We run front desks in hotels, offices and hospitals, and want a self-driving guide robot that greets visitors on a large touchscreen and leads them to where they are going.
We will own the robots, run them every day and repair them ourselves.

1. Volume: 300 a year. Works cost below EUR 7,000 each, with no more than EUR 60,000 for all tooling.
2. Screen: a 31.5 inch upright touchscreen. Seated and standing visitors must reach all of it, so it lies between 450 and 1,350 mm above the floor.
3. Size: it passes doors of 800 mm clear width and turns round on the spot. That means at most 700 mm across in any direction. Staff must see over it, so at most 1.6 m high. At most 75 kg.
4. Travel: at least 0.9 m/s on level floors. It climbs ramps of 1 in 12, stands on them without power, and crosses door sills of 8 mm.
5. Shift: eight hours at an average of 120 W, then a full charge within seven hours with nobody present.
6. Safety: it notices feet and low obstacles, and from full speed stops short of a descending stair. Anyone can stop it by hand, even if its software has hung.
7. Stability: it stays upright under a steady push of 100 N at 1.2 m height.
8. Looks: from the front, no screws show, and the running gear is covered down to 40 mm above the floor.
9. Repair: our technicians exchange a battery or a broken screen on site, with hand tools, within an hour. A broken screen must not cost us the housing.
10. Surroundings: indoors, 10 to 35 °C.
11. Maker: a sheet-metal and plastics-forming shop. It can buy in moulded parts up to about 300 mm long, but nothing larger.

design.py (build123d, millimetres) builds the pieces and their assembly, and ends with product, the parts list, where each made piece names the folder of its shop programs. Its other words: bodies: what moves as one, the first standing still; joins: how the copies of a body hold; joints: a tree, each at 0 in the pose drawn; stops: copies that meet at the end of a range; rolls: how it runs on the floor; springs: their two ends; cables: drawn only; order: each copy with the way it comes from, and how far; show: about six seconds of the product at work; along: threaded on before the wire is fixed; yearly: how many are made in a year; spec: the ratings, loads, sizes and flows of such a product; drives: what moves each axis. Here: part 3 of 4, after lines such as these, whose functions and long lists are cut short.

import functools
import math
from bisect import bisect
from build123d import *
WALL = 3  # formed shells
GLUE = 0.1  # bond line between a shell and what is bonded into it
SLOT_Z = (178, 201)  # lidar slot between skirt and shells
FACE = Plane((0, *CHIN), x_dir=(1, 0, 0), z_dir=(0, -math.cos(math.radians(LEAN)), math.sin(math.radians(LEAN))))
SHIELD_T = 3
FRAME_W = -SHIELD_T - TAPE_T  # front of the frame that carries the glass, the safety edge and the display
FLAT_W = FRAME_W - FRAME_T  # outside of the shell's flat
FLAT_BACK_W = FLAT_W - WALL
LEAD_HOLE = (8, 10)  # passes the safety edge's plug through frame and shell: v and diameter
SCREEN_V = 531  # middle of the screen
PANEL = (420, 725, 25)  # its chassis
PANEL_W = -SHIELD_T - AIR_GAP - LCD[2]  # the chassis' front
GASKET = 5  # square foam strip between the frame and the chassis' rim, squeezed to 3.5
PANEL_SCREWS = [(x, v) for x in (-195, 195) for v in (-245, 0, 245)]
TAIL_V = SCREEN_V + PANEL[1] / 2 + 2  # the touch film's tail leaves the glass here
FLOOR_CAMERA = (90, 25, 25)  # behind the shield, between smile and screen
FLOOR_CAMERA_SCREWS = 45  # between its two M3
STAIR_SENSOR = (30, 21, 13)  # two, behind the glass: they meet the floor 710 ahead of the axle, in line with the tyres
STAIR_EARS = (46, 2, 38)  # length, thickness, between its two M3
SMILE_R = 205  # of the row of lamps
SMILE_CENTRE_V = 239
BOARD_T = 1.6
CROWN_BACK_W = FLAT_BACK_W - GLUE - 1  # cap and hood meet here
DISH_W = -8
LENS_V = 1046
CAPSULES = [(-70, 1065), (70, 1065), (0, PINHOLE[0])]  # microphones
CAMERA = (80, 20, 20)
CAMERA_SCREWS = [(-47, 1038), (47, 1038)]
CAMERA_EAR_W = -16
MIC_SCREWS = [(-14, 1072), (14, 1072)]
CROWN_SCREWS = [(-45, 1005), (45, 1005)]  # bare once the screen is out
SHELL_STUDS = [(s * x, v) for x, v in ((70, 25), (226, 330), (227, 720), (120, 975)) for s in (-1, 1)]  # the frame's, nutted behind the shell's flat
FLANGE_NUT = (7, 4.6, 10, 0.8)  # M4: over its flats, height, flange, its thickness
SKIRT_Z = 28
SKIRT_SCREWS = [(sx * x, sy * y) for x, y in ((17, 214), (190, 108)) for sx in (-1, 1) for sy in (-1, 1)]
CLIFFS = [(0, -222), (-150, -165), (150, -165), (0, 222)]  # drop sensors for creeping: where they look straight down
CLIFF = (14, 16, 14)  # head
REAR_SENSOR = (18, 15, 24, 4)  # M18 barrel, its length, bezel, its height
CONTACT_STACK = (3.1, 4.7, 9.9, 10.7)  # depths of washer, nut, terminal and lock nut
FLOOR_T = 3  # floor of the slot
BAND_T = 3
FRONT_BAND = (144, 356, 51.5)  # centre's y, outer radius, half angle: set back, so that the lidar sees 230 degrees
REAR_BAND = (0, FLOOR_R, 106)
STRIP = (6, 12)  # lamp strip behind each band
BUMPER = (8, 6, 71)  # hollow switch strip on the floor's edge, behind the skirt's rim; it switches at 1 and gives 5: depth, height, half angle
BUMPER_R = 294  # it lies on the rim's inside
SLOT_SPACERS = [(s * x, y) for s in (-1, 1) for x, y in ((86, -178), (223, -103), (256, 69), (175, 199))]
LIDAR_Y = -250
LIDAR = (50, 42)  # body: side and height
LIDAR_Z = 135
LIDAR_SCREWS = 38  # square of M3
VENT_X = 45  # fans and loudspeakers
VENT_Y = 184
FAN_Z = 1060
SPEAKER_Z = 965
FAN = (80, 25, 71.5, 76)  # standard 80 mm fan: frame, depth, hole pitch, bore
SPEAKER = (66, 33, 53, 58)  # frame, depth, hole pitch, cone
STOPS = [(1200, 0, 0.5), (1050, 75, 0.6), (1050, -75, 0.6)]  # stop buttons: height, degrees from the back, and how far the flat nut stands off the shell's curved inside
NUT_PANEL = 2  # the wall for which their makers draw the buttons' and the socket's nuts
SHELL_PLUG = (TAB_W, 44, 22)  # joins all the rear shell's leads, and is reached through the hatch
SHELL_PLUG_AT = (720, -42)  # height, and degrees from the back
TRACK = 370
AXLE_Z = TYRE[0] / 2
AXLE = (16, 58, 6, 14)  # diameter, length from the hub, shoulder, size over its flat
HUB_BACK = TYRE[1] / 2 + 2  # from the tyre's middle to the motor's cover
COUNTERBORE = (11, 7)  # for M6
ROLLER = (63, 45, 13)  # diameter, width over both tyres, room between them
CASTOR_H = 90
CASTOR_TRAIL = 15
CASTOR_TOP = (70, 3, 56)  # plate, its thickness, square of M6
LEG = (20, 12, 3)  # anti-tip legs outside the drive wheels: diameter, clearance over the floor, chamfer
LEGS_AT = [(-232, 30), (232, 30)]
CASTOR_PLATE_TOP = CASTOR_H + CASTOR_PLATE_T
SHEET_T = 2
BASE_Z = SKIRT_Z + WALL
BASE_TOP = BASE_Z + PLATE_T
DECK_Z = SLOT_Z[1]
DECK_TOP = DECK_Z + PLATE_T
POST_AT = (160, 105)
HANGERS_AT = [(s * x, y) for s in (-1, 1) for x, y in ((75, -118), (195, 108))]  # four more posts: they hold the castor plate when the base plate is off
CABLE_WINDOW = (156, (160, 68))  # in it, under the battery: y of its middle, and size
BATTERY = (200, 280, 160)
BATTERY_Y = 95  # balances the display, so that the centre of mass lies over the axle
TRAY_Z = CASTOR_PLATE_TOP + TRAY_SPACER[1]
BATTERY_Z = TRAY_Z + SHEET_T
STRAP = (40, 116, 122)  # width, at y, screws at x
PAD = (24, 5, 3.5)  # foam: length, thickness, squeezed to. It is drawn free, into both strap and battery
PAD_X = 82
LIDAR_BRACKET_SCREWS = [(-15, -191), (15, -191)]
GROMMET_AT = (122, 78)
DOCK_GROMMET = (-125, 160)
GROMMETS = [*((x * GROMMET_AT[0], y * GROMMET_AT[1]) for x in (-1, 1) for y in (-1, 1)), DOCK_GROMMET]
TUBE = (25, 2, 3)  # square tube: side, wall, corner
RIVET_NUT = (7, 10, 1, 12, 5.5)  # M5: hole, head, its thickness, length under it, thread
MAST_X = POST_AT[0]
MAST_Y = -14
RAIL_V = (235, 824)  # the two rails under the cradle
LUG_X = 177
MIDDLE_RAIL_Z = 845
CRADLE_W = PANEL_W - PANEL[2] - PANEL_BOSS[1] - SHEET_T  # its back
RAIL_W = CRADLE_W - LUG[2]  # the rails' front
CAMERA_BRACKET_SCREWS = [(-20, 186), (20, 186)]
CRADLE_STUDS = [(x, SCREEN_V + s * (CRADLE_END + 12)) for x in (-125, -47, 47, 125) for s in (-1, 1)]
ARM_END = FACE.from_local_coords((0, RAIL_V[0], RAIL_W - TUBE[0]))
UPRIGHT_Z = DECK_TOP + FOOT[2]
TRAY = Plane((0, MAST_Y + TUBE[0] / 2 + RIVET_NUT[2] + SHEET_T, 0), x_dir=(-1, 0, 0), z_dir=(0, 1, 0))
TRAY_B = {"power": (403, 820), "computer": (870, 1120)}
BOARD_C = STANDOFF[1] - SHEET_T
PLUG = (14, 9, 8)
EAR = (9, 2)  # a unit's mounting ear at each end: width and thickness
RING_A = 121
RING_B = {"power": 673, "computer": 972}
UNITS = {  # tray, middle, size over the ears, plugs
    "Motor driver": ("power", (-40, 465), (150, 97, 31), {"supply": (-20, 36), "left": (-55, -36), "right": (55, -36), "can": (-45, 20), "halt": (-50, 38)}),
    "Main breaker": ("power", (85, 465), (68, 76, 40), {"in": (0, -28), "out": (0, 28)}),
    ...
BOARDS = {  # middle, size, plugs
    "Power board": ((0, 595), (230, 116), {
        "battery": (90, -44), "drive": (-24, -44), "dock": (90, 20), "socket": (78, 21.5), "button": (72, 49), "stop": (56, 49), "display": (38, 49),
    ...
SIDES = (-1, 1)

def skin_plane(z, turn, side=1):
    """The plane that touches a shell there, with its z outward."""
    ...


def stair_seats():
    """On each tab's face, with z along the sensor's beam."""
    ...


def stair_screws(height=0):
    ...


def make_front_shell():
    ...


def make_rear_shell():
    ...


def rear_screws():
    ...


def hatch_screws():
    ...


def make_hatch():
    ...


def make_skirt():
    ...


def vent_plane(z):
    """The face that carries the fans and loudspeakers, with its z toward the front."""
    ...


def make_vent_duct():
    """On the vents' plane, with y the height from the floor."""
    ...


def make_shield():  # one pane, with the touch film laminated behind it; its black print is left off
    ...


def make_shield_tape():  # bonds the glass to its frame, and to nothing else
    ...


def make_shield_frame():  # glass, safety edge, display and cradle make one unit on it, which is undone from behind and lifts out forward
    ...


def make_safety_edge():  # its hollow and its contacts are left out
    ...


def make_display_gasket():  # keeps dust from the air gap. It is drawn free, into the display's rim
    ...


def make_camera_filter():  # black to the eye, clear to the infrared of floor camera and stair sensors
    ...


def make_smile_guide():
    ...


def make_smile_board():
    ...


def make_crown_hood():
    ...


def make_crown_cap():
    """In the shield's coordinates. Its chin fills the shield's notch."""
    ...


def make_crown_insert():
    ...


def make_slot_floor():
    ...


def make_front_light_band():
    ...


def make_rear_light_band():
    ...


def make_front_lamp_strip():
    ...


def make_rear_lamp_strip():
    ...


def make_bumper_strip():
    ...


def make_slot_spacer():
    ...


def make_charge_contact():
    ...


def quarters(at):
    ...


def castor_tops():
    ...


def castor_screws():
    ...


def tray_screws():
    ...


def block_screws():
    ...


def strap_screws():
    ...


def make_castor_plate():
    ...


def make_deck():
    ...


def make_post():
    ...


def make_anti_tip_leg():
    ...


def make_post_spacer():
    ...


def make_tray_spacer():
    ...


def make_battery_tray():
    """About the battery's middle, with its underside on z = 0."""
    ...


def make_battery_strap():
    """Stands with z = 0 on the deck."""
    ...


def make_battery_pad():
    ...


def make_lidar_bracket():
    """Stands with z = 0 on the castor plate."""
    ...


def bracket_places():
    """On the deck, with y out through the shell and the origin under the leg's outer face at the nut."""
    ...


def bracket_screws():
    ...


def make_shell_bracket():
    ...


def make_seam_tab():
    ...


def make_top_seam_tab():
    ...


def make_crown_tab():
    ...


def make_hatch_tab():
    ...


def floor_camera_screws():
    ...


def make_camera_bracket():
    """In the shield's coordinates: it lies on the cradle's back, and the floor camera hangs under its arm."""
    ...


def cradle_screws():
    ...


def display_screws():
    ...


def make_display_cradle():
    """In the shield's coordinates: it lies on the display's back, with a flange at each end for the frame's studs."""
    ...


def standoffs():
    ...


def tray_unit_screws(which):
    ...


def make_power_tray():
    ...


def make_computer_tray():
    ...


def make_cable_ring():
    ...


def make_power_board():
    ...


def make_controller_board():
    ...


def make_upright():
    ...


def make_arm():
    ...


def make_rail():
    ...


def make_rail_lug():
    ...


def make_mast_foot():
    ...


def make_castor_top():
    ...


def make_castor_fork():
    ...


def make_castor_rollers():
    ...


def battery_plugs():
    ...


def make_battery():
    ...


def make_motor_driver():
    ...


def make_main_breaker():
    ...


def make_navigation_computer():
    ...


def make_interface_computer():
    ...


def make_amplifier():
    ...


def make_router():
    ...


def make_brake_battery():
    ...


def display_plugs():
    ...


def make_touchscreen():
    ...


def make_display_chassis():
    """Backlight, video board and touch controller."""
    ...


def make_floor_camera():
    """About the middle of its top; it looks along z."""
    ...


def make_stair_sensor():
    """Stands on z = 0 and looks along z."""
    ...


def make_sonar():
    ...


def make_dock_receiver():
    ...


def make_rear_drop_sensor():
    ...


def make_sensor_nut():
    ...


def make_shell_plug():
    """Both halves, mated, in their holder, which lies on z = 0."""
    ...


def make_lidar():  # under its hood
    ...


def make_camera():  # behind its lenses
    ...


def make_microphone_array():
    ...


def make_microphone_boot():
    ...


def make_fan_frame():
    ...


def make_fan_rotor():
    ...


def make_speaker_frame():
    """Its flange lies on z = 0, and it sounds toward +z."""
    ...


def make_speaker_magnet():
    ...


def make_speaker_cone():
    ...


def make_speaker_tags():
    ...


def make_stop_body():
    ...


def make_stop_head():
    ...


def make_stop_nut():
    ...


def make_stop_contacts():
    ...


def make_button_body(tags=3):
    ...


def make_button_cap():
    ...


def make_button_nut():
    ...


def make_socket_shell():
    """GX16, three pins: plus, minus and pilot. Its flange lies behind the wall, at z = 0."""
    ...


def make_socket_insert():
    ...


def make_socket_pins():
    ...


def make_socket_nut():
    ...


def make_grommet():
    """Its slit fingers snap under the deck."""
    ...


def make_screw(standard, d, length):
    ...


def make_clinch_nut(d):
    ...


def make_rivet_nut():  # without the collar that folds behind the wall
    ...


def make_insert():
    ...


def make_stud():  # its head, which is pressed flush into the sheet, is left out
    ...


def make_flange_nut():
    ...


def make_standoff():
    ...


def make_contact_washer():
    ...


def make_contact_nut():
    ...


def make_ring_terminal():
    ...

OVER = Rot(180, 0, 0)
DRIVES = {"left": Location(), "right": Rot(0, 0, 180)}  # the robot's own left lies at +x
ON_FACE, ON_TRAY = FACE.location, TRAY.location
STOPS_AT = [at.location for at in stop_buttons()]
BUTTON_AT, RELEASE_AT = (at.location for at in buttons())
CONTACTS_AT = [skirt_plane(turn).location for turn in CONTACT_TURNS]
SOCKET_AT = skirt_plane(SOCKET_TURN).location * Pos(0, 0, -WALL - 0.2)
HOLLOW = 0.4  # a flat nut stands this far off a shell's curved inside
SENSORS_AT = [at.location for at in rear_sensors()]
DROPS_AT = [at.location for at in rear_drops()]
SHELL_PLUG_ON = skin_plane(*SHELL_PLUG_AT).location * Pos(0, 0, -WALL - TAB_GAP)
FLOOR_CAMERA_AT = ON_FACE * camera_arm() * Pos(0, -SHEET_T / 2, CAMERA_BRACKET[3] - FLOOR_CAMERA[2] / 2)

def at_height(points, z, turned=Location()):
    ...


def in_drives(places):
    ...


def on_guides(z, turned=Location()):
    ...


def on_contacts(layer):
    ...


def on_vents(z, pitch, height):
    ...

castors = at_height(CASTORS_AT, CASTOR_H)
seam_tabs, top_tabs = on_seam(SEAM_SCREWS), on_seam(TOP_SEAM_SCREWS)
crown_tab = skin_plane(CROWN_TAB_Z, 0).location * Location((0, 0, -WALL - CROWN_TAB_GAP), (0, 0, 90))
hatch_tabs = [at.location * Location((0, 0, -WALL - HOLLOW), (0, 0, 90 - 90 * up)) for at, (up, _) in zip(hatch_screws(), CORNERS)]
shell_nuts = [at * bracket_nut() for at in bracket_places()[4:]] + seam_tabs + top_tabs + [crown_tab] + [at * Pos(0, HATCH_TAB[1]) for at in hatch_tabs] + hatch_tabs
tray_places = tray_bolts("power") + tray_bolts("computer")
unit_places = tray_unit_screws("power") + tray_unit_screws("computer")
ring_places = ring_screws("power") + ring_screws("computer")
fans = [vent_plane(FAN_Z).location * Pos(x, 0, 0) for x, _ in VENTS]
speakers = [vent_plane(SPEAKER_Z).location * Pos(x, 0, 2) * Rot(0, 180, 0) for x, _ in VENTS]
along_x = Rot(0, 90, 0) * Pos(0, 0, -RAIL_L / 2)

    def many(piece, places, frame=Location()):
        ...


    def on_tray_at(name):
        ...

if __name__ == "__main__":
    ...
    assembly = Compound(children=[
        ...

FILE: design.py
        *many(make_screw("ISO4762", 6, 16), in_drives(on_guides(BASE_TOP + COUNTERBORE[1], OVER) + on_guides(DECK_Z - COUNTERBORE[1]))),  # Guide screw
        *many(make_screw("ISO7380", 6, 16), at_height(block_screws(), BASE_Z, OVER) + at_height(block_screws(), DECK_TOP)),  # Block screw
        *many(make_post_spacer(), at_height(quarters(POST_AT), BASE_TOP)),  # Post spacer
        Pos(0, 0, CASTOR_H) * make_castor_plate(),  # Castor plate-1
        *many(make_castor_top(), castor_tops()),  # Castor top
        *many(make_castor_fork(), castors),  # Castor fork
        *many(make_castor_rollers(), [at * Pos(0, CASTOR_TRAIL, ROLLER[0] / 2 - CASTOR_H) for at in castors]),  # Castor rollers
        *many(make_screw("ISO7380", 6, 10), at_height(castor_screws(), CASTOR_H - CASTOR_TOP[1], OVER)),  # Castor screw
        *many(make_anti_tip_leg(), at_height(LEGS_AT, LEG[1])),  # Anti-tip leg
        *many(make_screw("ISO7380", 6, 16), at_height(LEGS_AT, CASTOR_PLATE_TOP)),  # Leg screw
        *many(make_screw("ISO7380", 8, 20), at_height(HANGERS_AT, CASTOR_H, OVER) + at_height(HANGERS_AT, DECK_TOP)),  # Hanger screw
        *many(make_post(), at_height(quarters(POST_AT) + HANGERS_AT, CASTOR_PLATE_TOP)),  # Post
        *many(make_screw("ISO7380", 8, 80), at_height(quarters(POST_AT), BASE_Z, OVER)),  # Post screw
        *many(make_tray_spacer(), at_height(tray_screws(), CASTOR_PLATE_TOP)),  # Tray spacer
        Pos(0, BATTERY_Y, TRAY_Z) * make_battery_tray(),  # Battery tray-1
        *many(make_screw("ISO7380", 5, 16), at_height(tray_screws(), BATTERY_Z)),  # Ear screw
        Pos(0, 0, CASTOR_PLATE_TOP) * make_lidar_bracket(),  # Lidar bracket-1
        *many(make_screw("ISO7380", 5, 8), at_height(LIDAR_BRACKET_SCREWS, CASTOR_PLATE_TOP + SHEET_T)),  # Bracket screw
        Pos(0, LIDAR_Y, LIDAR_Z) * make_lidar(),  # Lidar-1
        *many(make_screw("ISO7380", 3, 6), at_height(quarters((LIDAR_SCREWS / 2,) * 2), LIDAR_Z - SHEET_T, OVER), Pos(0, LIDAR_Y)),  # Lidar screw
        Pos(0, 0, DECK_Z) * make_deck(),  # Deck-1
        *many(make_clinch_nut(4), at_height(SLOT_SPACERS, DECK_TOP) + at_height(bracket_screws(), DECK_Z, OVER)),  # Deck nut

        *many(make_clinch_nut(5), at_height(strap_screws(), DECK_Z, OVER)),  # Strap nut
        *many(make_grommet(), at_height(GROMMETS, DECK_Z)),  # Grommet
        Pos(0, 0, SLOT_Z[0] - FLOOR_T) * make_slot_floor(),  # Slot floor-1
        Pos(0, FRONT_BAND[0], SLOT_Z[0]) * Rot(0, 0, 180) * make_front_light_band(),  # Front light band-1
        Pos(0, REAR_BAND[0], SLOT_Z[0]) * make_rear_light_band(),  # Rear light band-1
        Pos(0, FRONT_BAND[0], SLOT_Z[0]) * Rot(0, 0, 180) * make_front_lamp_strip(),  # Front lamp strip-1
        Pos(0, REAR_BAND[0], SLOT_Z[0]) * make_rear_lamp_strip(),  # Rear lamp strip-1
        Pos(0, 0, SLOT_Z[0] - BUMPER[1]) * Rot(0, 0, 180) * make_bumper_strip(),  # Bumper strip-1
        *many(make_slot_spacer(), at_height(SLOT_SPACERS, SLOT_Z[0])),  # Slot spacer
        *many(make_screw("ISO7380", 4, 35), at_height(SLOT_SPACERS, SLOT_Z[0] - FLOOR_T, OVER)),  # Floor screw
        Pos(0, BATTERY_Y, BATTERY_Z) * make_battery(),  # Battery-1
        *many(make_battery_pad(), at_height([(s * PAD_X, STRAP[1]) for s in SIDES], BATTERY_Z + BATTERY[2] - (PAD[1] - PAD[2]) / 2)),  # Battery pad
        Pos(0, STRAP[1], DECK_TOP) * make_battery_strap(),  # Battery strap-1
        *many(make_screw("ISO7380", 5, 10), at_height(strap_screws(), DECK_TOP + SHEET_T)),  # Strap screw
        *many(make_mast_foot(), at_height([(s * MAST_X, 0) for s in SIDES], DECK_TOP)),  # Mast foot
        *many(make_upright(), at_height([(s * MAST_X, MAST_Y) for s in SIDES], UPRIGHT_Z)),  # Upright
        *many(make_arm(), at_height([(s * MAST_X, MAST_Y - TUBE[0] / 2) for s in SIDES], ARM_END.Z, Rot(90, 0, 0))),  # Arm
        *many(make_rail(), [ON_FACE * Pos(0, v, RAIL_W - TUBE[0] / 2) * along_x for v in RAIL_V] + [Pos(0, MAST_Y + TUBE[0], MIDDLE_RAIL_Z) * along_x]),  # Rail
        *many(make_rail_lug(), [Pos(0, v, RAIL_W) * turn * Pos(LUG_X, 0) for v in RAIL_V for turn in DRIVES.values()], ON_FACE),  # Rail lug
        *many(make_screw("ISO4762", 8, 25), at_height(quarters(POST_AT), UPRIGHT_Z)),  # Mast screw
        ON_TRAY * make_power_tray(),  # Power tray-1
        ON_TRAY * make_computer_tray(),  # Computer tray-1
        *many(make_rivet_nut(), at_height(tray_places, -SHEET_T - RIVET_NUT[2]), ON_TRAY),  # Upright nut
        *many(make_screw("ISO7380", 5, 16), at_height(tray_places, 0), ON_TRAY),  # Tray screw
        *many(make_standoff(), at_height(standoffs(), -SHEET_T), ON_TRAY),  # Standoff
        on_tray_at("Power board") * make_power_board(),  # Power board-1
        on_tray_at("Controller board") * make_controller_board(),  # Controller board-1
        *many(make_screw("ISO7380", 3, 6), at_height(standoffs(), BOARD_C + BOARD_T), ON_TRAY),  # Board screw
        on_tray_at("Motor driver") * make_motor_driver(),  # Motor driver-1
        on_tray_at("Main breaker") * make_main_breaker(),  # Main breaker-1
        on_tray_at("Navigation computer") * make_navigation_computer(),  # Navigation computer-1
        on_tray_at("Interface computer") * make_interface_computer(),  # Interface computer-1
        on_tray_at("Amplifier") * make_amplifier(),  # Amplifier-1
        on_tray_at("Router") * make_router(),  # Router-1
        on_tray_at("Brake battery") * make_brake_battery(),  # Brake battery-1
        *many(make_clinch_nut(3), at_height(unit_places, -SHEET_T, OVER), ON_TRAY),  # Unit nut
        *many(make_screw("ISO7380", 3, 6), at_height(unit_places, EAR[1]), ON_TRAY),  # Unit screw
        *many(make_cable_ring(), at_height([(s * RING_A, b) for b in RING_B.values() for s in SIDES], 0), ON_TRAY),  # Cable ring
        *many(make_screw("TAPPING", 2.9, 9.5), at_height(ring_places, -SHEET_T, OVER), ON_TRAY),  # Ring screw
        ON_FACE * make_display_cradle(),  # Display cradle-1
        *many(make_clinch_nut(5), at_height(cradle_screws(), CRADLE_W + SHEET_T), ON_FACE),  # Lug nut
        *many(make_screw("ISO7380", 5, 10), at_height(cradle_screws(), RAIL_W, OVER), ON_FACE),  # Cradle screw
        *many(make_stair_sensor(), stair_seats(), ON_FACE),  # Stair sensor
        *many(make_clinch_nut(3), [at * OVER for at in stair_screws(-SHEET_T)], ON_FACE),  # Stair sensor nut
        *many(make_screw("ISO7380", 3, 6), stair_screws(STAIR_EARS[1]), ON_FACE),  # Stair sensor screw
        ON_FACE * Pos(0, SCREEN_V) * make_display_chassis(),  # Display chassis-1
        ON_FACE * Pos(0, SCREEN_V) * make_touchscreen(),  # Touchscreen-1
        *many(make_screw("ISO7380", 4, 8), at_height(display_screws(), CRADLE_W, OVER), ON_FACE),  # Display screw
        ON_FACE * make_camera_bracket(),  # Camera bracket-1
        *many(make_screw("ISO7380", 4, 6), at_height(CAMERA_BRACKET_SCREWS, CRADLE_W - SHEET_T, OVER), ON_FACE),  # Camera bracket screw
        FLOOR_CAMERA_AT * make_floor_camera(),  # Floor camera-1
        *many(make_screw("ISO7380", 3, 6), floor_camera_screws(), ON_FACE),  # Floor camera screw
        Location() * make_front_shell(),  # Front shell-1
        *many(make_shell_bracket(), bracket_places()),  # Shell bracket
        *many(make_screw("ISO7380", 4, 8), at_height(bracket_screws(), DECK_TOP + SHEET_T)),  # Foot screw
        *many(make_seam_tab(), seam_tabs),  # Seam tab
        *many(make_top_seam_tab(), top_tabs),  # Top seam tab
        crown_tab * make_crown_tab(),  # Crown tab-1
        ON_FACE * Pos(0, 0, FLAT_BACK_W - BOARD_T) * make_smile_board(),  # Smile board-1
        *many(make_clinch_nut(4), at_height(CAMERA_BRACKET_SCREWS, CRADLE_W + SHEET_T), ON_FACE),  # Cradle nut
        *many(make_screw("ISO10642", 3, 8), at_height(CROWN_SCREWS, FLAT_W), ON_FACE),  # Crown screw
        ON_FACE * make_crown_cap(),  # Crown cap-1
        Location() * make_crown_hood(),  # Crown hood-1
        *many(make_insert(), at_height(CROWN_SCREWS, FLAT_BACK_W - GLUE), ON_FACE),  # Crown nut
        ON_FACE * make_crown_insert(),  # Crown insert-1
        ON_FACE * make_camera(),  # Depth camera-1
        *many(make_screw("TAPPING", 2.9, 9.5), at_height(CAMERA_SCREWS, CAMERA_EAR_W - 1.5, OVER), ON_FACE),  # Camera screw
        ON_FACE * make_microphone_array(),  # Microphone array-1
        *many(make_microphone_boot(), at_height(CAPSULES, CROWN_BACK_W), ON_FACE),  # Microphone boot
        *many(make_screw("TAPPING", 2.2, 6.5), at_height(MIC_SCREWS, CROWN_BACK_W - BOARD_T, OVER), ON_FACE),  # Microphone screw
        ON_FACE * Pos(0, 0, FLAT_W) * make_shield_frame(),  # Shield frame-1
        *many(make_stud(), at_height(CRADLE_STUDS + SHELL_STUDS, FRAME_W, OVER), ON_FACE),  # Frame stud
        *many(make_flange_nut(), at_height(CRADLE_STUDS, FLAT_W - SHEET_T, OVER) + at_height(SHELL_STUDS, FLAT_BACK_W, OVER), ON_FACE),  # Frame nut
        ON_FACE * Pos(0, SCREEN_V, FLAT_W - GASKET) * make_display_gasket(),  # Display gasket-1
        ON_FACE * Pos(0, 0, FRAME_W) * make_safety_edge(),  # Safety edge-1
        ON_FACE * Pos(0, 0, FRAME_W) * make_shield_tape(),  # Shield tape-1
        ON_FACE * Pos(0, 0, FRAME_W) * make_smile_guide(),  # Smile guide-1
        ON_FACE * Pos(0, 0, FRAME_W) * make_camera_filter(),  # Camera filter-1
        ON_FACE * Pos(0, 0, -SHIELD_T) * make_shield(),  # Shield-1
        Location() * make_rear_shell(),  # Rear shell-1
        *many(make_hatch_tab(), [at * Pos(0, 0, -SHEET_T) for at in hatch_tabs]),  # Hatch tab
        Location() * make_hatch(),  # Hatch-1
        *many(make_clinch_nut(4), [at * Pos(0, 0, -SHEET_T) * OVER for at in shell_nuts]),  # Shell nut
        *many(make_screw("ISO7380", 4, 8), [at.location for at in rear_screws()]),  # Shell screw
        *many(make_screw("ISO10642", 4, 8), [at.location for at in hatch_screws()]),  # Hatch screw
        vent_plane(0).location * make_vent_duct(),  # Vent duct-1
        *many(make_fan_frame(), fans),  # Fan frame
        *many(make_fan_rotor(), fans),  # Fan rotor
        *many(make_screw("TAPPING", 3.5, 32), on_vents(FAN_Z, FAN[2], FAN[1])),  # Fan screw
        *many(make_speaker_frame(), speakers),  # Loudspeaker frame
        *many(make_speaker_magnet(), speakers),  # Loudspeaker magnet
        *many(make_speaker_cone(), speakers),  # Loudspeaker cone
        *many(make_speaker_tags(), speakers),  # Loudspeaker tags
        *many(make_screw("TAPPING", 2.9, 9.5), on_vents(SPEAKER_Z, SPEAKER[2], 2)),  # Loudspeaker screw
        *many(make_stop_body(), STOPS_AT),  # Stop button body
        *many(make_stop_head(), STOPS_AT),  # Stop button head
        *many(make_stop_nut(), [at * Pos(0, 0, NUT_PANEL - WALL - gap) for at, (_, _, gap) in zip(STOPS_AT, STOPS)]),  # Stop button nut
        *many(make_stop_contacts(), STOPS_AT),  # Stop button contacts
        BUTTON_AT * make_button_body(),  # Power button body-1
        BUTTON_AT * make_button_cap(),  # Power button cap-1
        BUTTON_AT * Pos(0, 0, NUT_PANEL - WALL - HOLLOW) * make_button_nut(),  # Power button nut-1
        RELEASE_AT * make_button_body(4),  # Release button body-1
        RELEASE_AT * make_button_cap(),  # Release button cap-1
        RELEASE_AT * Pos(0, 0, NUT_PANEL - WALL - HOLLOW) * make_button_nut(),  # Release button nut-1
        SHELL_PLUG_ON * make_shell_plug(),  # Shell plug-1
        Location() * make_skirt(),  # Skirt-1
        *many(make_screw("ISO7380", 5, 10), at_height(SKIRT_SCREWS, SKIRT_Z, OVER)),  # Skirt screw
        *many(make_charge_contact(), CONTACTS_AT),  # Charge contact
        *many(make_contact_washer(), on_contacts(0)),  # Contact washer
        *many(make_ring_terminal(), on_contacts(2)),  # Ring terminal
        *many(make_contact_nut(), on_contacts(1) + on_contacts(3)),  # Contact nut
        SOCKET_AT * make_socket_shell(),  # Socket shell-1
        SOCKET_AT * make_socket_insert(),  # Socket insert-1
        SOCKET_AT * make_socket_pins(),  # Socket pins-1
        SOCKET_AT * Pos(0, 0, WALL + 0.2 - NUT_PANEL) * make_socket_nut(),  # Socket nut-1
        SENSORS_AT[0] * make_dock_receiver(),  # Dock receiver-1
        *many(make_sonar(), SENSORS_AT[1:]),  # Sonar
        *many(make_rear_drop_sensor(), DROPS_AT),  # Rear drop sensor
        *many(make_sensor_nut(), [at * Pos(0, 0, -WALL - HOLLOW) for at in SENSORS_AT + DROPS_AT]),  # Sensor nut
    ])


# ================================================================ harness
def spot(at, *local):
    return (at * Pos(*local)).position


def port(name, plug_name):
    """Where a cable leaves its plug, on the trays' plane."""
    if name in UNITS:
        _, (a, b), size, plugs = UNITS[name]
        height = size[2]
    else:
        (a, b), _, plugs = BOARDS[name]
        height = BOARD_C + BOARD_T
    return a + plugs[plug_name][0], b + plugs[plug_name][1], height + PLUG[2]


def rise(name, plug_name, c, beside=0):
    a, b, top = port(name, plug_name)
    return [spot(ON_TRAY, a, b + beside, top), spot(ON_TRAY, a, b + beside, c)]


def trunk(name, plug_name, lane, to_b, beside=0):
    """From a plug into a lane (a, c) through the cable rings, and along it."""
    a, c = lane
    return rise(name, plug_name, c, beside) + [spot(ON_TRAY, a, port(name, plug_name)[1] + beside, c), spot(ON_TRAY, a, to_b, c)]


def between(start, end, lane):
    """From plug to plug through a lane."""
    return trunk(*start, lane, port(*end)[1]) + trunk(*end, lane, 0)[1::-1]


def direct(start, end, c):
    return rise(*start, c) + rise(*end, c)[::-1]


def cable(d, finish, points, moving=None):
    """Runs from corner to corner with bends of over three diameters. moving: the body that carries its last two corners."""
    bodies = ["body"] * len(points) if moving is None else ["body"] * (len(points) - 2) + [moving] * 2
    ways = [(b - a).normalized() for a, b in zip(points, points[1:])]
    through = [(bodies[0], points[0], ways[0])]
    for k in range(1, len(points) - 1):
        room = min((points[k] - points[k - 1]).length / (1 if k == 1 else 2), (points[k + 1] - points[k]).length / (1 if k == len(points) - 2 else 2))
        reach = min(max(3.3 * d * math.tan(math.radians(ways[k - 1].get_angle(ways[k]) / 2)), 2 * d), room - 0.5)
        through += [(bodies[k], points[k] - ways[k - 1] * reach, ways[k - 1]), (bodies[k], points[k] + ways[k] * reach, ways[k])]
    through.append((bodies[-1], points[-1], ways[-1]))
    return {"d": d, "finish": finish + " rubber", "through": [[body, [round(v, 1) for v in p], [round(v, 3) for v in way]] for body, p, way in through]}


def pair(points, d=5.5, shift=Vector(3.6, 0)):
    """Plus and minus side by side: 6 mm2 each, unless thinner."""
    return [cable(d, colour, [p + shift * s for p in points]) for colour, s in (("red", 1), ("black", -1))]


def motor_lead(name, s, z):
    """Clear of the battery's way out and down through the deck, then a slack loop into the end of the axle."""
    x, y = GROMMET_AT
    end = TRACK / 2 - HUB_BACK - AXLE[1]
    loop = [Vector(s * x, y, z), Vector(s * x, y, 55), Vector(s * 72, y, 55), Vector(s * 30, y / 2, 62), Vector(s * 50, 0, AXLE_Z - 12), Vector(s * 78, 0, AXLE_Z), Vector(s * end, 0, AXLE_Z)]
    return cable(7, "black", rise("Motor driver", name, y - TRAY.origin.Y) + loop, name + " carrier")


def lidar_lead(name, plug_name, lane, s):
    """s: the side of its grommet and of its socket."""
    x, y, z = s * GROMMET_AT[0], 3 - GROMMET_AT[1], LIDAR_Z + 20
    return trunk(name, plug_name, lane, 360) + [
        Vector(x, y, 300), Vector(x, y, z), Vector(x, -180, z), Vector(s * 10, -180, z), Vector(s * 10, LIDAR_Y + LIDAR[0] / 2 + PLUG[2], z)]


def ring_lead(lane, end):
    x, y = GROMMET_AT[0], -GROMMET_AT[1] - 3
    return trunk("Controller board", "ring", lane, 368) + [Vector(x, y - 12, 325), Vector(x, y, 260), Vector(x, y, end.Z), end + Vector(-16, 9), end]


def to_display(plug_name, first, out=200):
    """Round the outside of an upright to the display's back."""
    x, v = display_plugs()[plug_name]
    socket, clear = (spot(ON_FACE, x, v, PANEL_W - PANEL[2] - PLUG[2] - w) for w in (0, 26))
    out = math.copysign(out, x)
    return first + [Vector(out, first[-1].Y, first[-1].Z), Vector(out, clear.Y, clear.Z), clear, socket]


def touch_tail():
    """Flat, from the film behind the glass over the display's top edge to the touch controller. It is plugged on the bench, before the cradle goes on."""
    x, v = display_plugs()["tail"]
    w = PANEL_W - PANEL[2] - PLUG[2] / 2
    return cable(0.3, "brown", [spot(ON_FACE, x, *at) for at in ((TAIL_V, -SHIELD_T), (TAIL_V, w), (v + PLUG[1] / 2, w))])


def to_dock(plug_name, lane, beside, dx, z):
    """Down through the deck to a height."""
    x, y = DOCK_GROMMET
    return trunk("Power board", plug_name, lane, 460, beside) + [Vector(x + dx, y, 420), Vector(x + dx, y, z)]


def to_contact(k, first):
    """Behind the battery, and from above into the ring terminal."""
    terminal = [spot(CONTACTS_AT[k], 0, *at) for at in ((46, -CONTACT_STACK[2] - 6.3), (21, -CONTACT_STACK[2] - 2.8))]
    y, z = BATTERY_Y + BATTERY[1] / 2 + 8 + 4 * k, first[-1].Z
    return first + [Vector(first[-1].X + 12, y, z), Vector(terminal[0].X - 12, y, z)] + terminal


def from_hub(plug_name, z, *corners):
    """Up from the sensor hub, and level under the castor plate."""
    _, (x, y), size, plugs = UNITS["Sensor hub"]
    x, y = x + plugs[plug_name][0], y + plugs[plug_name][1]
    return [Vector(x, y, BASE_TOP + size[2] + PLUG[2]), *(Vector(*at, z) for at in ((x, y), *corners))]


def sensor_leads():
    """They keep out of the castors' swing."""
    high, low, behind = CASTOR_H - 9, CASTOR_H - 15, BATTERY_Y + BATTERY[1] / 2 + 11
    x, y = GROMMET_AT[0] - 6, -GROMMET_AT[1]
    strip = [spot(Rot(0, 0, 3 - BUMPER[2]), 0, BUMPER[0] + inside - BUMPER_R, SLOT_Z[0] - FLOOR_T - 1.6) for inside in (20, 0)]
    plugs, over = UNITS["Sensor hub"][3], (CASTOR_PLATE_TOP + TRAY_Z) / 2
    leads = [cable(4, "grey", trunk("Controller board", "sensors", (-127, 68), 376) + [Vector(x, y, 330)] + from_hub("uplink", low, (x, y))[::-1]),
             cable(3, "black", from_hub("bumper", low, (-125, -104), (-160, -140), (-210, -150)) + strip)]
    for k, at in enumerate(CLIFFS, 1):
        corners = [(math.copysign(125, at[0]), -108), at] if at[0] else [at]
        leads.append(cable(3, "black", from_hub(f"cliff {k}", high, *corners) + [Vector(*at, BASE_TOP + CLIFF[2] + PLUG[2])]))
    for name, at in zip(("dock", "sonar 1", "sonar 2", "drop 1", "drop 2"), SENSORS_AT + DROPS_AT):
        lane, socket = plugs[name][0] / 2, [spot(at, 0, 0, -REAR_SENSOR[1] - PLUG[2] - w) for w in (17, 0)]
        if at in DROPS_AT:  # up through the castor plate, and out from under the battery's tray
            side = math.copysign(1, lane)
            way = from_hub(name, high, (lane, -35), (lane, 115)) + [Vector(side * 55, CABLE_WINDOW[0], over), Vector(side * 114, CABLE_WINDOW[0] + 6, over),
                                                                    Vector(side * 114, 180, socket[0].Z)]
        else:
            way = from_hub(name, high, (lane, -35), (lane, behind))
        leads.append(cable(3, "black", way + socket))
    return leads


def screen_leads():
    """From the safety edge and the stair sensors down through the deck to the hub. Each has a plug behind the screen."""
    starts = {"edge": [spot(ON_FACE, 0, LEAD_HOLE[0] - 3.2, w) for w in (FRAME_W, FLAT_BACK_W - 30)]}
    for k, at in enumerate(stair_seats(), 1):
        starts[f"stair {k}"] = [spot(ON_FACE * at, 0, -STAIR_SENSOR[1] / 2 - PLUG[2] - reach, PLUG[1] / 2 + 0.5) for reach in (0, 25)]
    leads = []
    for (name, start), (dx, dy) in zip(starts.items(), ((5, -4), (0, -6), (-5, -4))):
        x, y = dx - GROMMET_AT[0], dy - GROMMET_AT[1]
        leads.append(cable(3, "black", start + [Vector(x, y - 40, 300), Vector(x, y, 250)] + from_hub(name, CASTOR_H - 19, (-60, y), (x, y))[::-1]))
    return leads


def to_vent(x, z, ahead, below=22):
    """From the side, and from below into a fan or loudspeaker."""
    return [Vector(-125, VENT_Y - ahead - 14, z - below), Vector(x, VENT_Y - ahead, z - below), Vector(x, VENT_Y - ahead, z)]


def shell_leads():
    """Each in two lengths: from its tray to the shell plug, and from there up the rear shell's inside."""
    power = "Power board"
    runs = [
        (4, "grey", rise(power, "stop", 96), [spot(skin_plane(1130, SHELL_PLUG_AT[1]).location, 0, 0, -22), spot(STOPS_AT[0], 0, 0, -80), spot(STOPS_AT[0], 0, 0, -47)]),
        (3, "black", rise(power, "right fan", 104), to_vent(-VENT_X, FAN_Z - FAN[0] / 2, 11, 17)),
        (3, "black", rise(power, "left fan", 110), to_vent(VENT_X, FAN_Z - FAN[0] / 2, 17)),
        (3, "black", trunk("Amplifier", "right", (133, 48), 634), to_vent(-VENT_X, SPEAKER_Z - 30, 22)),
        (3, "black", trunk("Amplifier", "left", (133, 53), 644), to_vent(VENT_X, SPEAKER_Z - 30, 22, 28)),
        (3, "black", rise(power, "button", 90), [spot(BUTTON_AT, 0, 0, -70), spot(BUTTON_AT, 0, 0, -37)]),
        (4, "grey", rise(power, "release", 84) + [spot(ON_TRAY, 70, 660, 84)], [spot(RELEASE_AT, 0, 0, -70), spot(RELEASE_AT, 0, 0, -37)])]
    leads = []
    for (d, colour, tray, shell), (x, w) in zip(runs, [*((x, w) for x in (7, 0, -7) for w in (-6, -12)), (0, -18)]):
        lower, upper = ([spot(SHELL_PLUG_ON, x, s * (SHELL_PLUG[1] / 2 + reach), w) for reach in (0, 36)] for s in SIDES)
        leads += [cable(d, colour, tray + lower[::-1]), cable(d, colour, upper + shell)]
    for s, at in zip(SIDES, STOPS_AT[1:]):  # in series, from the stop button on the back to each side's
        leads.append(cable(4, "grey", [*(spot(STOPS_AT[0], 6 * s, -12, -w) for w in (47, 67)), *(spot(at, 0, 0, -w) for w in (80, 47))]))
    return leads


def to_crown(first, x, v, w):
    return first + [Vector(x, 48, 1270), spot(ON_FACE, x, v, w - 18), spot(ON_FACE, x, v, w)]


def strip_end(band, back, s, short):
    y, radius, angle = band
    r, a = radius - BAND_T - 0.5 - STRIP[0], math.radians(angle - short - 1)
    return Vector(s * r * math.sin(a), y + back * r * math.cos(a), SLOT_Z[0] + STRIP[1] / 2)


def harness():
    """What is not a red and black pair is a sheathed cable of two cores or more."""
    top = BATTERY_Z + BATTERY[2] + PLUG[2]
    supply, data = (Vector(*battery_plugs()[name], top) + (0, BATTERY_Y) for name in ("supply", "data"))
    front, rear = strip_end(FRONT_BAND, -1, 1, 4), strip_end(REAR_BAND, 1, 1, 10)
    smile = spot(ON_FACE, 0, SMILE_CENTRE_V - SMILE_R, FLAT_BACK_W - BOARD_T - PLUG[2])
    floor_camera = [spot(FLOOR_CAMERA_AT, 0, -FLOOR_CAMERA[1] / 2, -FLOOR_CAMERA[2] / 2 - PLUG[2] - w) for w in (30, 0)]
    power, control = "Power board", "Controller board"
    return [
        *pair([supply] + rise("Main breaker", "in", supply.Y - TRAY.origin.Y)[::-1]),
        *pair(direct(("Main breaker", "out"), (power, "battery"), 78)),
        *pair(direct((power, "drive"), ("Motor driver", "supply"), 68)),
        cable(4, "grey", direct((power, "halt"), ("Motor driver", "halt"), 60)),
        motor_lead("left", 1, 320),
        motor_lead("right", -1, port("Motor driver", "right")[1]),
        cable(4, "grey", direct((power, "control"), (control, "power"), 42)),
        cable(4, "black", direct((power, "navigation"), ("Navigation computer", "supply"), 66)),
        cable(4, "grey", direct((control, "usb"), ("Navigation computer", "control"), 74)),
        cable(4, "grey", between((control, "driver"), ("Motor driver", "can"), (-127, 53))),
        cable(4, "grey", trunk(control, "battery", (-109, 58), 345) + [data + Vector(0, 0, 40), data]),
        cable(3, "grey", trunk(control, "smile", (-121, 63), 345) + [Vector(110, -150, 345), smile - FACE.z_dir * 30, smile]),
        *pair(ring_lead((-133, 78), strip_end(FRONT_BAND, -1, 1, 5.5)), 1.6, Vector(0.8, 0.8, 0.8)),
        *pair([front, front + Vector(-14, 14), rear + Vector(-25, 0), rear], 1.6, Vector(0, 0, 1)),
        cable(4, "black", between((power, "interface"), ("Interface computer", "supply"), (127, 68))),
        cable(4, "black", between((power, "amplifier"), ("Amplifier", "supply"), (115, 73))),
        cable(3, "black", between((power, "router"), ("Router", "supply"), (-109, 43))),
        cable(4, "grey", between((power, "backup"), ("Brake battery", "lead"), (127, 53))),
        cable(4, "black", to_display("supply", trunk(power, "display", (127, 58), 945))),
        cable(3, "black", lidar_lead(power, "lidar", (115, 78), -1)),
        cable(3, "red", to_contact(0, to_dock("dock", (109, 53), -2.5, 4.3, 167))),
        cable(3, "black", to_contact(1, to_dock("dock", (121, 58), 2.5, 0.5, 167))),
        cable(5.5, "black", to_dock("socket", (127, 68), 0, -3.8, 130) + [spot(SOCKET_AT, 0, 0, -35), spot(SOCKET_AT, 0, 0, -12)]),
        cable(5, "blue", lidar_lead("Router", "lidar", (-115, 58), 1)),
        cable(5, "blue", direct(("Router", "navigation"), ("Navigation computer", "lan"), 80)),
        cable(5, "blue", direct(("Router", "interface"), ("Interface computer", "lan"), 56)),
        cable(5, "black", to_display("video", rise("Interface computer", "video", 66))),
        cable(4, "grey", to_display("touch", rise("Interface computer", "touch", 56), 208)),
        touch_tail(),
        cable(3, "black", direct(("Interface computer", "audio"), ("Amplifier", "audio"), 62)),
        cable(4, "black", trunk("Navigation computer", "floor", (133, 63), 380) + [Vector(-133, -100, 380)] + floor_camera),
        cable(4, "black", to_crown(trunk("Navigation computer", "camera", (-133, 78), 1170), 20, LENS_V, DISH_W - 0.5 - CAMERA[2] - PLUG[2])),
        cable(3, "black", to_crown(rise("Interface computer", "mic", 56), -35, 1067, CROWN_BACK_W - BOARD_T - PLUG[2])),
        *sensor_leads(),
        *screen_leads(),
        *shell_leads(),
    ]


# ================================================================ product
def copies(name, first, last=None):
    """copies(name, 4): the first four. copies(name, 5, 8): the fifth to the eighth."""
    return [f"{name}-{k}" for k in (range(1, first + 1) if last is None else range(first, last + 1))]


def put(names, way=None, travel=None):
    names = [names] if isinstance(names, str) else names
    return {"put": names} if way is None else {"put": names, "from": [round(v, 4) for v in way], "travel": travel}


def led_in(names, *moves):
    """By several straight moves, listed from the place outward."""
    return {"put": names, "path": [[round(v, 2) for v in move] for move in moves]}


def group(name, steps, way=None, travel=None, **more):
    return [{"group": name, "steps": steps}, {**put("@" + name, way, travel), **more}]


def along(names, planes, sign, travel):
    """One copy a step, each square to the curved wall that it sits in."""
    return [put(name, at.z_dir * sign, travel) for name, at in zip(names, planes)]


def with_nuts(tabs, nuts, planes, way=None):
    """Each tab gets its nut, and then goes to its shell from the inside."""
    return [step for tab, nut, at in zip(tabs, nuts, planes)
            for step in group(tab.lower().replace("-", " "), [put(tab), put(nut, -at.z_dir, 6)], way or -at.z_dir, 15)]


def made(material, finish, **more):
    return {"material": material, "finish": finish, **more}


def bought(name, material, finish, grams, threads=None):
    return {"bought": name, "material": material, "finish": finish, "grams": grams, **({"threads": threads} if threads else {})}


def thread(d, pitch, start, end, male=False):
    return {"male": male, "d": d, "pitch": pitch, "from": list(start), "to": list(end)}


UP, DOWN, BACK, AHEAD = (0, 0, 1), (0, 0, -1), (0, 1, 0), (0, -1, 0)
OUT, IN = FACE.z_dir, -FACE.z_dir
PEARL, GREY, DARK = "#ececea paint", "grey paint", "dark grey paint"
MOTOR = "6.5 inch brushless hub motor 24 V 350 W, 13.2 N m peak, with Hall sensors, 1024-line encoder and 4 N m spring-applied brake"
CASTOR = "twin-wheel swivel castor 63 x 45 polyurethane, plate 70 x 70, 60 kg"
DISPLAY = "31.5 inch LCD panel 1920 x 1080 with video board and USB touch controller, 12 V 36 W"
MICROPHONES = "USB microphone array, 3 capsules with their boots, echo cancelling, 5 V"
FAN_NAME = "axial fan 80 x 80 x 25, 12 V 1.5 W, 64 m3/h"
LOUDSPEAKER = "full-range loudspeaker 66 x 66 x 33, 4 ohm, 5 W"
STOP = "emergency stop button 22 mm, 40 mm head, twist release, 2 NC"
BUTTON = "panel push button 22 mm, momentary, flush, 5 A"
RELEASE = "panel push button 22 mm, momentary, flush, 1 NO + 1 NC, 5 A"
SOCKET = "GX aviation connector, 16 mm panel socket, 3 pins, 125 V, 7 A"

MADE = {
    "Front shell": made("ABS", PEARL), "Rear shell": made("ABS", PEARL), "Hatch": made("ABS", PEARL), "Skirt": made("ABS", PEARL),
    "Shield tape": made("foam", "#08080c plastic"), "Smile guide": made("acrylic", "#48ccff plastic"), "Camera filter": made("acrylic", "#08080c plastic"),
    "Shield frame": made("aluminium 5052-H32", "black anodised aluminium"),
    "Crown cap": made("ABS", PEARL), "Crown hood": made("ABS", PEARL), "Crown insert": made("PC", "#658d77 plastic"),
    "Slot floor": made("acrylic", "#a8e2f4 plastic"), "Front light band": made("acrylic", "#a8e2f4 plastic"), "Rear light band": made("acrylic", "#a8e2f4 plastic"),
    "Vent duct": made("ABS", "black plastic"), "Cable ring": made("PA12", "grey plastic"),
    "Base plate": made("mild steel S235", DARK), "Castor plate": made("mild steel S235", DARK), "Deck": made("aluminium 5052-H32", "white paint"),
    **{name: made("aluminium 6061-T6", "aluminium") for name in ("Post", "Post spacer", "Anti-tip leg", "Slot spacer", "Tray spacer", "Stop sleeve", "Carrier", "End block")},
    "Axle clamp": made("mild steel S235", "zinc steel"), "Guide": made("hardened shaft steel", "ground steel"), "Spring": made("spring steel", "blackened steel"),
    **{name: made("mild steel S235", "zinc steel") for name in ("Battery tray", "Battery strap", "Lidar bracket")},
    "Battery pad": made("foam", "black"),
    **{name: made("mild steel S235", GREY) for name in ("Mast foot", "Upright", "Arm", "Rail", "Rail lug")},
    **{name: made("aluminium 5052-H32", "aluminium")
       for name in ("Display cradle", "Camera bracket", "Power tray", "Computer tray", "Shell bracket", "Seam tab", "Top seam tab", "Crown tab", "Hatch tab")},
    "Power board": made("FR4", "green"), "Controller board": made("FR4", "green"), "Smile board": made("FR4", "white"),
    "Charge contact": made("brass C360", "nickel"),
}
BOUGHT = {
    "Motor stator": bought(MOTOR, "steel", "steel", 1400), "Motor hub": bought(MOTOR, "aluminium", "aluminium", 1300), "Motor tyre": bought(MOTOR, "rubber", "black rubber", 400),
    "Motor brake": bought(MOTOR, "steel", "zinc steel", 500),
    "Castor top": bought(CASTOR, "zinc steel", "zinc steel", 150), "Castor fork": bought(CASTOR, "pa6", "black plastic", 90),
    "Castor rollers": bought(CASTOR, "polyurethane", "dark grey rubber", 110),
    "Bush": bought("linear ball bush 12 x 21 x 30, sealed, 410 N", "bearing steel 100Cr6", "ground steel", 32),
    "Buffer": bought("rubber washer 11.5 x 22 x 3 NBR", "rubber NBR", "black rubber", 1),
    "Grommet": bought("snap-in cable grommet for a 25 mm hole, bore 21, 4 mm panel", "pa6", "black plastic", 1.3),
    "Battery": bought("LiFePO4 battery pack 25.6 V 40 Ah with protection board, thermistor and CAN", "steel case", "#23408e paint", 10500),
    "Lidar": bought("2D lidar 270 degrees 10 m, Ethernet, 12 V 3.6 W", "PC", "black plastic", 130,
                    [thread(3, 0.5, (x, y, 0), (x, y, 6)) for x, y in quarters((LIDAR_SCREWS / 2,) * 2)]),
    "Front lamp strip": bought("side-bending LED strip 6 x 12, blue, 12 V 2 W, 580 long", "PVC", "#38b4f0 plastic", 45),
    "Rear lamp strip": bought("side-bending LED strip 6 x 12, blue, 12 V 3.5 W, 960 long", "PVC", "#38b4f0 plastic", 78),

    "Motor driver": bought("dual hub motor servo driver 24 V, 2 x 15 A, 30 A peak, CAN, with wired enable and two brake outputs", "aluminium", "black paint", 430),
    "Main breaker": bought("DC circuit breaker switch, 2 poles, 48 V 40 A", "pa6", "black plastic", 130),
    "Navigation computer": bought("fanless navigation computer 12 V 15 W", "aluminium", "dark grey paint", 600),
    "Interface computer": bought("Android interface computer 12 V 10 W", "aluminium", "aluminium", 420),
    "Amplifier": bought("class D audio amplifier 12 V, 2 x 5 W", "aluminium", "black paint", 90),
    "Router": bought("dual-band Wi-Fi and 4G router 5 V 4 W", "ABS", "#2b4a7a plastic", 180),
    "Touchscreen": bought(DISPLAY, "glass", "#9cd8f8 plastic", 1100),
    "Display chassis": bought(DISPLAY, "galvanised steel DX51D", "zinc steel", 5300,
                              [thread(4, 0.7, (x, v, CRADLE_W + SHEET_T), (x, v, CRADLE_W + SHEET_T + 8)) for x, v in PANEL_SCREWS]),
    "Shield": bought("toughened grey cover glass 3 mm, cut to outline, edges ground, with 31.5 inch capacitive touch film", "glass", "#08080c clear glass", 3300),
    "Safety edge": bought("miniature safety edge 6 x 7 with end resistor and plug, switches at 1 mm, gives 3 mm, self-adhesive, 2430 long", "TPE", "#08080c rubber", 75),
    "Display gasket": bought("foam strip 5 x 5, self-adhesive, 2270 long", "foam", "black", 6),
    "Stair sensor": bought("infrared time-of-flight range sensor, 2 degree beam, 0.2 to 8 m, 250 Hz, 5 V 0.4 W", "ABS", "black plastic", 7),
    "Rear drop sensor": bought("infrared time-of-flight drop sensor M18 with 24 degree bezel, 0.02 to 1 m, 5 V 0.1 W", "PC", "black plastic", 8,
                               [thread(18, 1, (0, 0, 0), (0, 0, -REAR_SENSOR[1]), True)]),
    "Brake battery": bought("LiFePO4 backup pack 25.6 V 0.6 Ah with 12 V charger, protection board and thermistor", "ABS", "#23408e plastic", 200),
    "Floor camera": bought("USB infrared depth camera 90 x 25 x 25, field 91 x 66 degrees, 5 V 2 W", "aluminium", "black plastic", 75,
                           [thread(3, 0.5, (s * FLOOR_CAMERA_SCREWS / 2, 0, 0), (s * FLOOR_CAMERA_SCREWS / 2, -5, 0)) for s in SIDES]),
    "Cliff sensor": bought("infrared time-of-flight drop sensor, 10 to 300 mm, 5 V 0.1 W", "ABS", "black plastic", 5),
    "Sensor hub": bought("CAN input module for 13 sensors, 12 V 2.5 W", "ABS", "dark grey plastic", 80),
    "Bumper strip": bought("miniature safety edge 6 x 8 with end resistor, switches at 1 mm, gives 5 mm, self-adhesive, 720 long", "TPE", "white rubber", 24),
    "Sonar": bought("ultrasonic range sensor M18 with 12 degree bezel, 0.03 to 2 m, 5 V 0.1 W", "ABS", "white plastic", 8, [thread(18, 1, (0, 0, 0), (0, 0, -REAR_SENSOR[1]), True)]),
    "Dock receiver": bought("infrared docking beacon receiver M18 with 12 degree bezel, 5 V 0.1 W", "PC", "black plastic", 7, [thread(18, 1, (0, 0, 0), (0, 0, -REAR_SENSOR[1]), True)]),
    "Sensor nut": bought("sensor lock nut M18 x 1, plastic", "pa6", "black plastic", 1.2, [thread(18, 1, (0, 0, 0), (0, 0, -4))]),
    "Shell plug": bought("keyed wire-to-wire connector, 18 poles, 5 A, latched, in a self-adhesive holder", "pa6", "black plastic", 21),
    "Depth camera": bought("USB depth camera module 80 x 20 x 20, 5 V 2 W", "aluminium", "black plastic", 35),
    "Microphone array": bought(MICROPHONES, "FR4", "black plastic", 12), "Microphone boot": bought(MICROPHONES, "silicone", "black rubber", 0.2),
    "Fan frame": bought(FAN_NAME, "PBT-GF30", "black plastic", 43.5), "Fan rotor": bought(FAN_NAME, "PBT-GF30", "dark grey plastic", 30),
    "Loudspeaker frame": bought(LOUDSPEAKER, "zinc steel", "zinc steel", 88), "Loudspeaker magnet": bought(LOUDSPEAKER, "hard ferrite", "black ferrite", 47),
    "Loudspeaker cone": {**bought(LOUDSPEAKER, "paper", "black paper", 2.2), "flexible": True}, "Loudspeaker tags": bought(LOUDSPEAKER, "tinned brass on fibre board", "tin", 0.5),
    "Stop button body": bought(STOP, "pa6", "yellow plastic", 14, [thread(22, 1.5, (0, 0, -13), (0, 0, -0.5), True)]),
    "Stop button head": bought(STOP, "pa6", "red plastic", 14), "Stop button contacts": bought(STOP, "pa6", "grey plastic", 28),
    "Stop button nut": bought(STOP, "pa6", "grey plastic", 4, [thread(22, 1.5, (0, 0, -8), (0, 0, -2))]),
    "Power button body": bought(BUTTON, "stainless steel 304", "stainless steel", 28.8, [thread(22, 1, (0, 0, 0), (0, 0, -16), True)]),
    "Power button cap": bought(BUTTON, "stainless steel 304", "stainless steel", 4.8),
    "Power button nut": bought(BUTTON, "nickel brass", "nickel", 5, [thread(22, 1, (0, 0, -2), (0, 0, -5))]),
    "Release button body": bought(RELEASE, "stainless steel 304", "stainless steel", 29, [thread(22, 1, (0, 0, 0), (0, 0, -16), True)]),
    "Release button cap": bought(RELEASE, "stainless steel 304", "stainless steel", 4.8),
    "Release button nut": bought(RELEASE, "nickel brass", "nickel", 5, [thread(22, 1, (0, 0, -2), (0, 0, -5))]),
    "Socket shell": bought(SOCKET, "zinc alloy, nickel plated", "nickel", 9.6, [thread(16, 1, (0, 0, 0), (0, 0, 11.5), True)]),
    "Socket insert": bought(SOCKET, "phenolic", "black plastic", 1.2), "Socket pins": bought(SOCKET, "brass, silver plated", "brass", 1.36),
    "Socket nut": bought(SOCKET, "brass, nickel plated", "nickel", 1.4, [thread(16, 1, (0, 0, 2), (0, 0, 4))]),
    "Upright nut": bought("blind rivet nut M5, flat head, sheet 0.5-3, steel", "zinc steel", "zinc steel", 1.96,
                          [thread(5, 0.8, (0, 0, RIVET_NUT[4] - RIVET_NUT[3]), (0, 0, -RIVET_NUT[3]))]),
    "Frame nut": bought("serrated flange nut M4, class 8, zinc plated", "zinc steel", "zinc steel", 1.46, [thread(4, 0.7, (0, 0, 0), (0, 0, FLANGE_NUT[1]))]),
    "Ring terminal": bought("crimp ring terminal M6, 1.5 to 2.5 mm2", "copper", "tin", 1.5),
}
# The machine screws below the deck and in the mast come with a locking patch on the thread, DIN 267-28
STANDARD = {
    "Clamp screw": "ISO4762 M6x40", "Guide screw": "ISO4762 M6x16", "Block screw": "ISO7380 M6x16", "Castor screw": "ISO7380 M6x10", "Post screw": "ISO7380 M8x80",
    "Hanger screw": "ISO7380 M8x20",
    "Bracket screw": "ISO7380 M5x8", "Lidar screw": "ISO7380 M3x6", "Floor screw": "ISO7380 M4x35", "Strap screw": "ISO7380 M5x10", "Mast screw": "ISO4762 M8x25",
    "Tray screw": "ISO7380 M5x16", "Board screw": "ISO7380 M3x6", "Unit screw": "ISO7380 M3x6", "Ring screw": "TAPPING 2.9x9.5", "Cradle screw": "ISO7380 M5x10",
    "Display screw": "ISO7380 M4x8", "Foot screw": "ISO7380 M4x8", "Crown screw": "ISO10642 M3x8", "Camera screw": "TAPPING 2.9x9.5", "Microphone screw": "TAPPING 2.2x6.5",
    "Shell screw": "ISO7380 M4x8", "Hatch screw": "ISO10642 M4x8", "Fan screw": "TAPPING 3.5x32", "Loudspeaker screw": "TAPPING 2.9x9.5", "Skirt screw": "ISO7380 M5x10",
    "Sensor screw": "ISO7380 M3x6", "Ear screw": "ISO7380 M5x16", "Camera bracket screw": "ISO7380 M4x6", "Floor camera screw": "ISO7380 M3x6", "Dowel": "ISO2338 4x12",
    "Deck nut": "CLINCH M4", "Strap nut": "CLINCH M5", "Skirt nut": "CLINCH M5", "Unit nut": "CLINCH M3", "Cradle nut": "CLINCH M4", "Standoff": "STANDOFF M3x10",
    "Leg screw": "ISO7380 M6x16", "Stair sensor screw": "ISO7380 M3x6", "Stair sensor nut": "CLINCH M3", "Lug nut": "CLINCH M5", "Frame stud": "STUD M4x12",
    "Crown nut": "INSERT M3x5", "Shell nut": "CLINCH M4", "Contact washer": "ISO7089 M6", "Contact nut": "ISO4032 M6",
}


def joined(names, to, how):
    return [[name, to, how] for name in names]


def drive_steps(k, outward):
    """One drive module, built aside."""
    two, four = lambda name: copies(name, 2 * k + 1, 2 * k + 2), lambda name: copies(name, 4 * k + 1, 4 * k + 4)
    lower, upper = two("End block")
    return [put(f"Carrier-{k + 1}"), put(four("Bush")[:2], UP, 35), put(four("Bush")[2:], DOWN, 35),
            put([f"Motor {part}-{k + 1}" for part in ("stator", "brake", "hub", "tyre")], (outward, 0, 0), 70),
            put(f"Axle clamp-{k + 1}", DOWN, 25), put(four("Clamp screw"), UP, 50), put(two("Guide"), UP, 145), put(four("Buffer")[2:], DOWN, 15),
            *group(f"lower block {k + 1}", [put(lower), put(four("Dowel")[:2], DOWN, 15)], DOWN, 15), put(four("Guide screw")[:2], DOWN, 30),
            put(four("Buffer")[:2], UP, 55), put(two("Stop sleeve"), UP, 50), put(two("Spring"), UP, 65),
            *group(f"upper block {k + 1}", [put(upper), put(four("Dowel")[2:], UP, 15)], UP, 15), put(four("Guide screw")[2:], UP, 30)]


def on_tray(name, which):
    """The copies of a unit's nut or screw that are on one tray."""
    power, computer = (len(tray_unit_screws(tray)) for tray in TRAY_B)
    return copies(name, power) if which == "power" else copies(name, power + 1, power + computer)


def tray_steps(which, k):
    steps = [put(f"{which.capitalize()} tray-1"), put(on_tray("Unit nut", which), AHEAD, 10)]
    if which == "power":
        steps += [put(copies("Standoff", 10), BACK, 15), put(["Power board-1", "Controller board-1"], BACK, 20), put(copies("Board screw", 10), BACK, 15)]
    return steps + [put([name + "-1" for name, unit in UNITS.items() if unit[0] == which], BACK, 20), put(on_tray("Unit screw", which), BACK, 15),
                    put(copies("Cable ring", 2 * k + 1, 2 * k + 2), BACK, 20), put(copies("Ring screw", 4 * k + 1, 4 * k + 4), AHEAD, 15)]


def screen_steps():
    """On the bench. With the glass face down, the display is laid on its gasket and the film's tail is plugged in the open; then the cradle covers both."""
    arm, seats = Plane(FLOOR_CAMERA_AT).y_dir, [Plane(ON_FACE * at) for at in stair_screws()]
    return [put("Shield frame-1"), put(copies("Frame stud", 16), OUT, 15), put("Shield tape-1", OUT, 15), put(["Smile guide-1", "Camera filter-1"], OUT, 15),
            put("Shield-1", OUT, 15), put("Safety edge-1", OUT, 15), put("Display gasket-1", IN, 15), put(["Display chassis-1", "Touchscreen-1"], IN, 20),
            *group("cradle", [put("Display cradle-1"), put(copies("Lug nut", 4) + copies("Cradle nut", 2), OUT, 10), *along(copies("Stair sensor nut", 4), seats, -1, 6),
                              *along(copies("Stair sensor", 2), seats[::2], 1, 15), *along(copies("Stair sensor screw", 4), seats, 1, 20),
                              *group("floor camera", [put("Camera bracket-1"), put("Floor camera-1", -arm, 15), put(copies("Floor camera screw", 2), arm, 15)], IN, 60),
                              put(copies("Camera bracket screw", 2), IN, 15)], IN, 60),
            put(copies("Frame nut", 8), IN, 45), put(copies("Display screw", 6), IN, 15)]
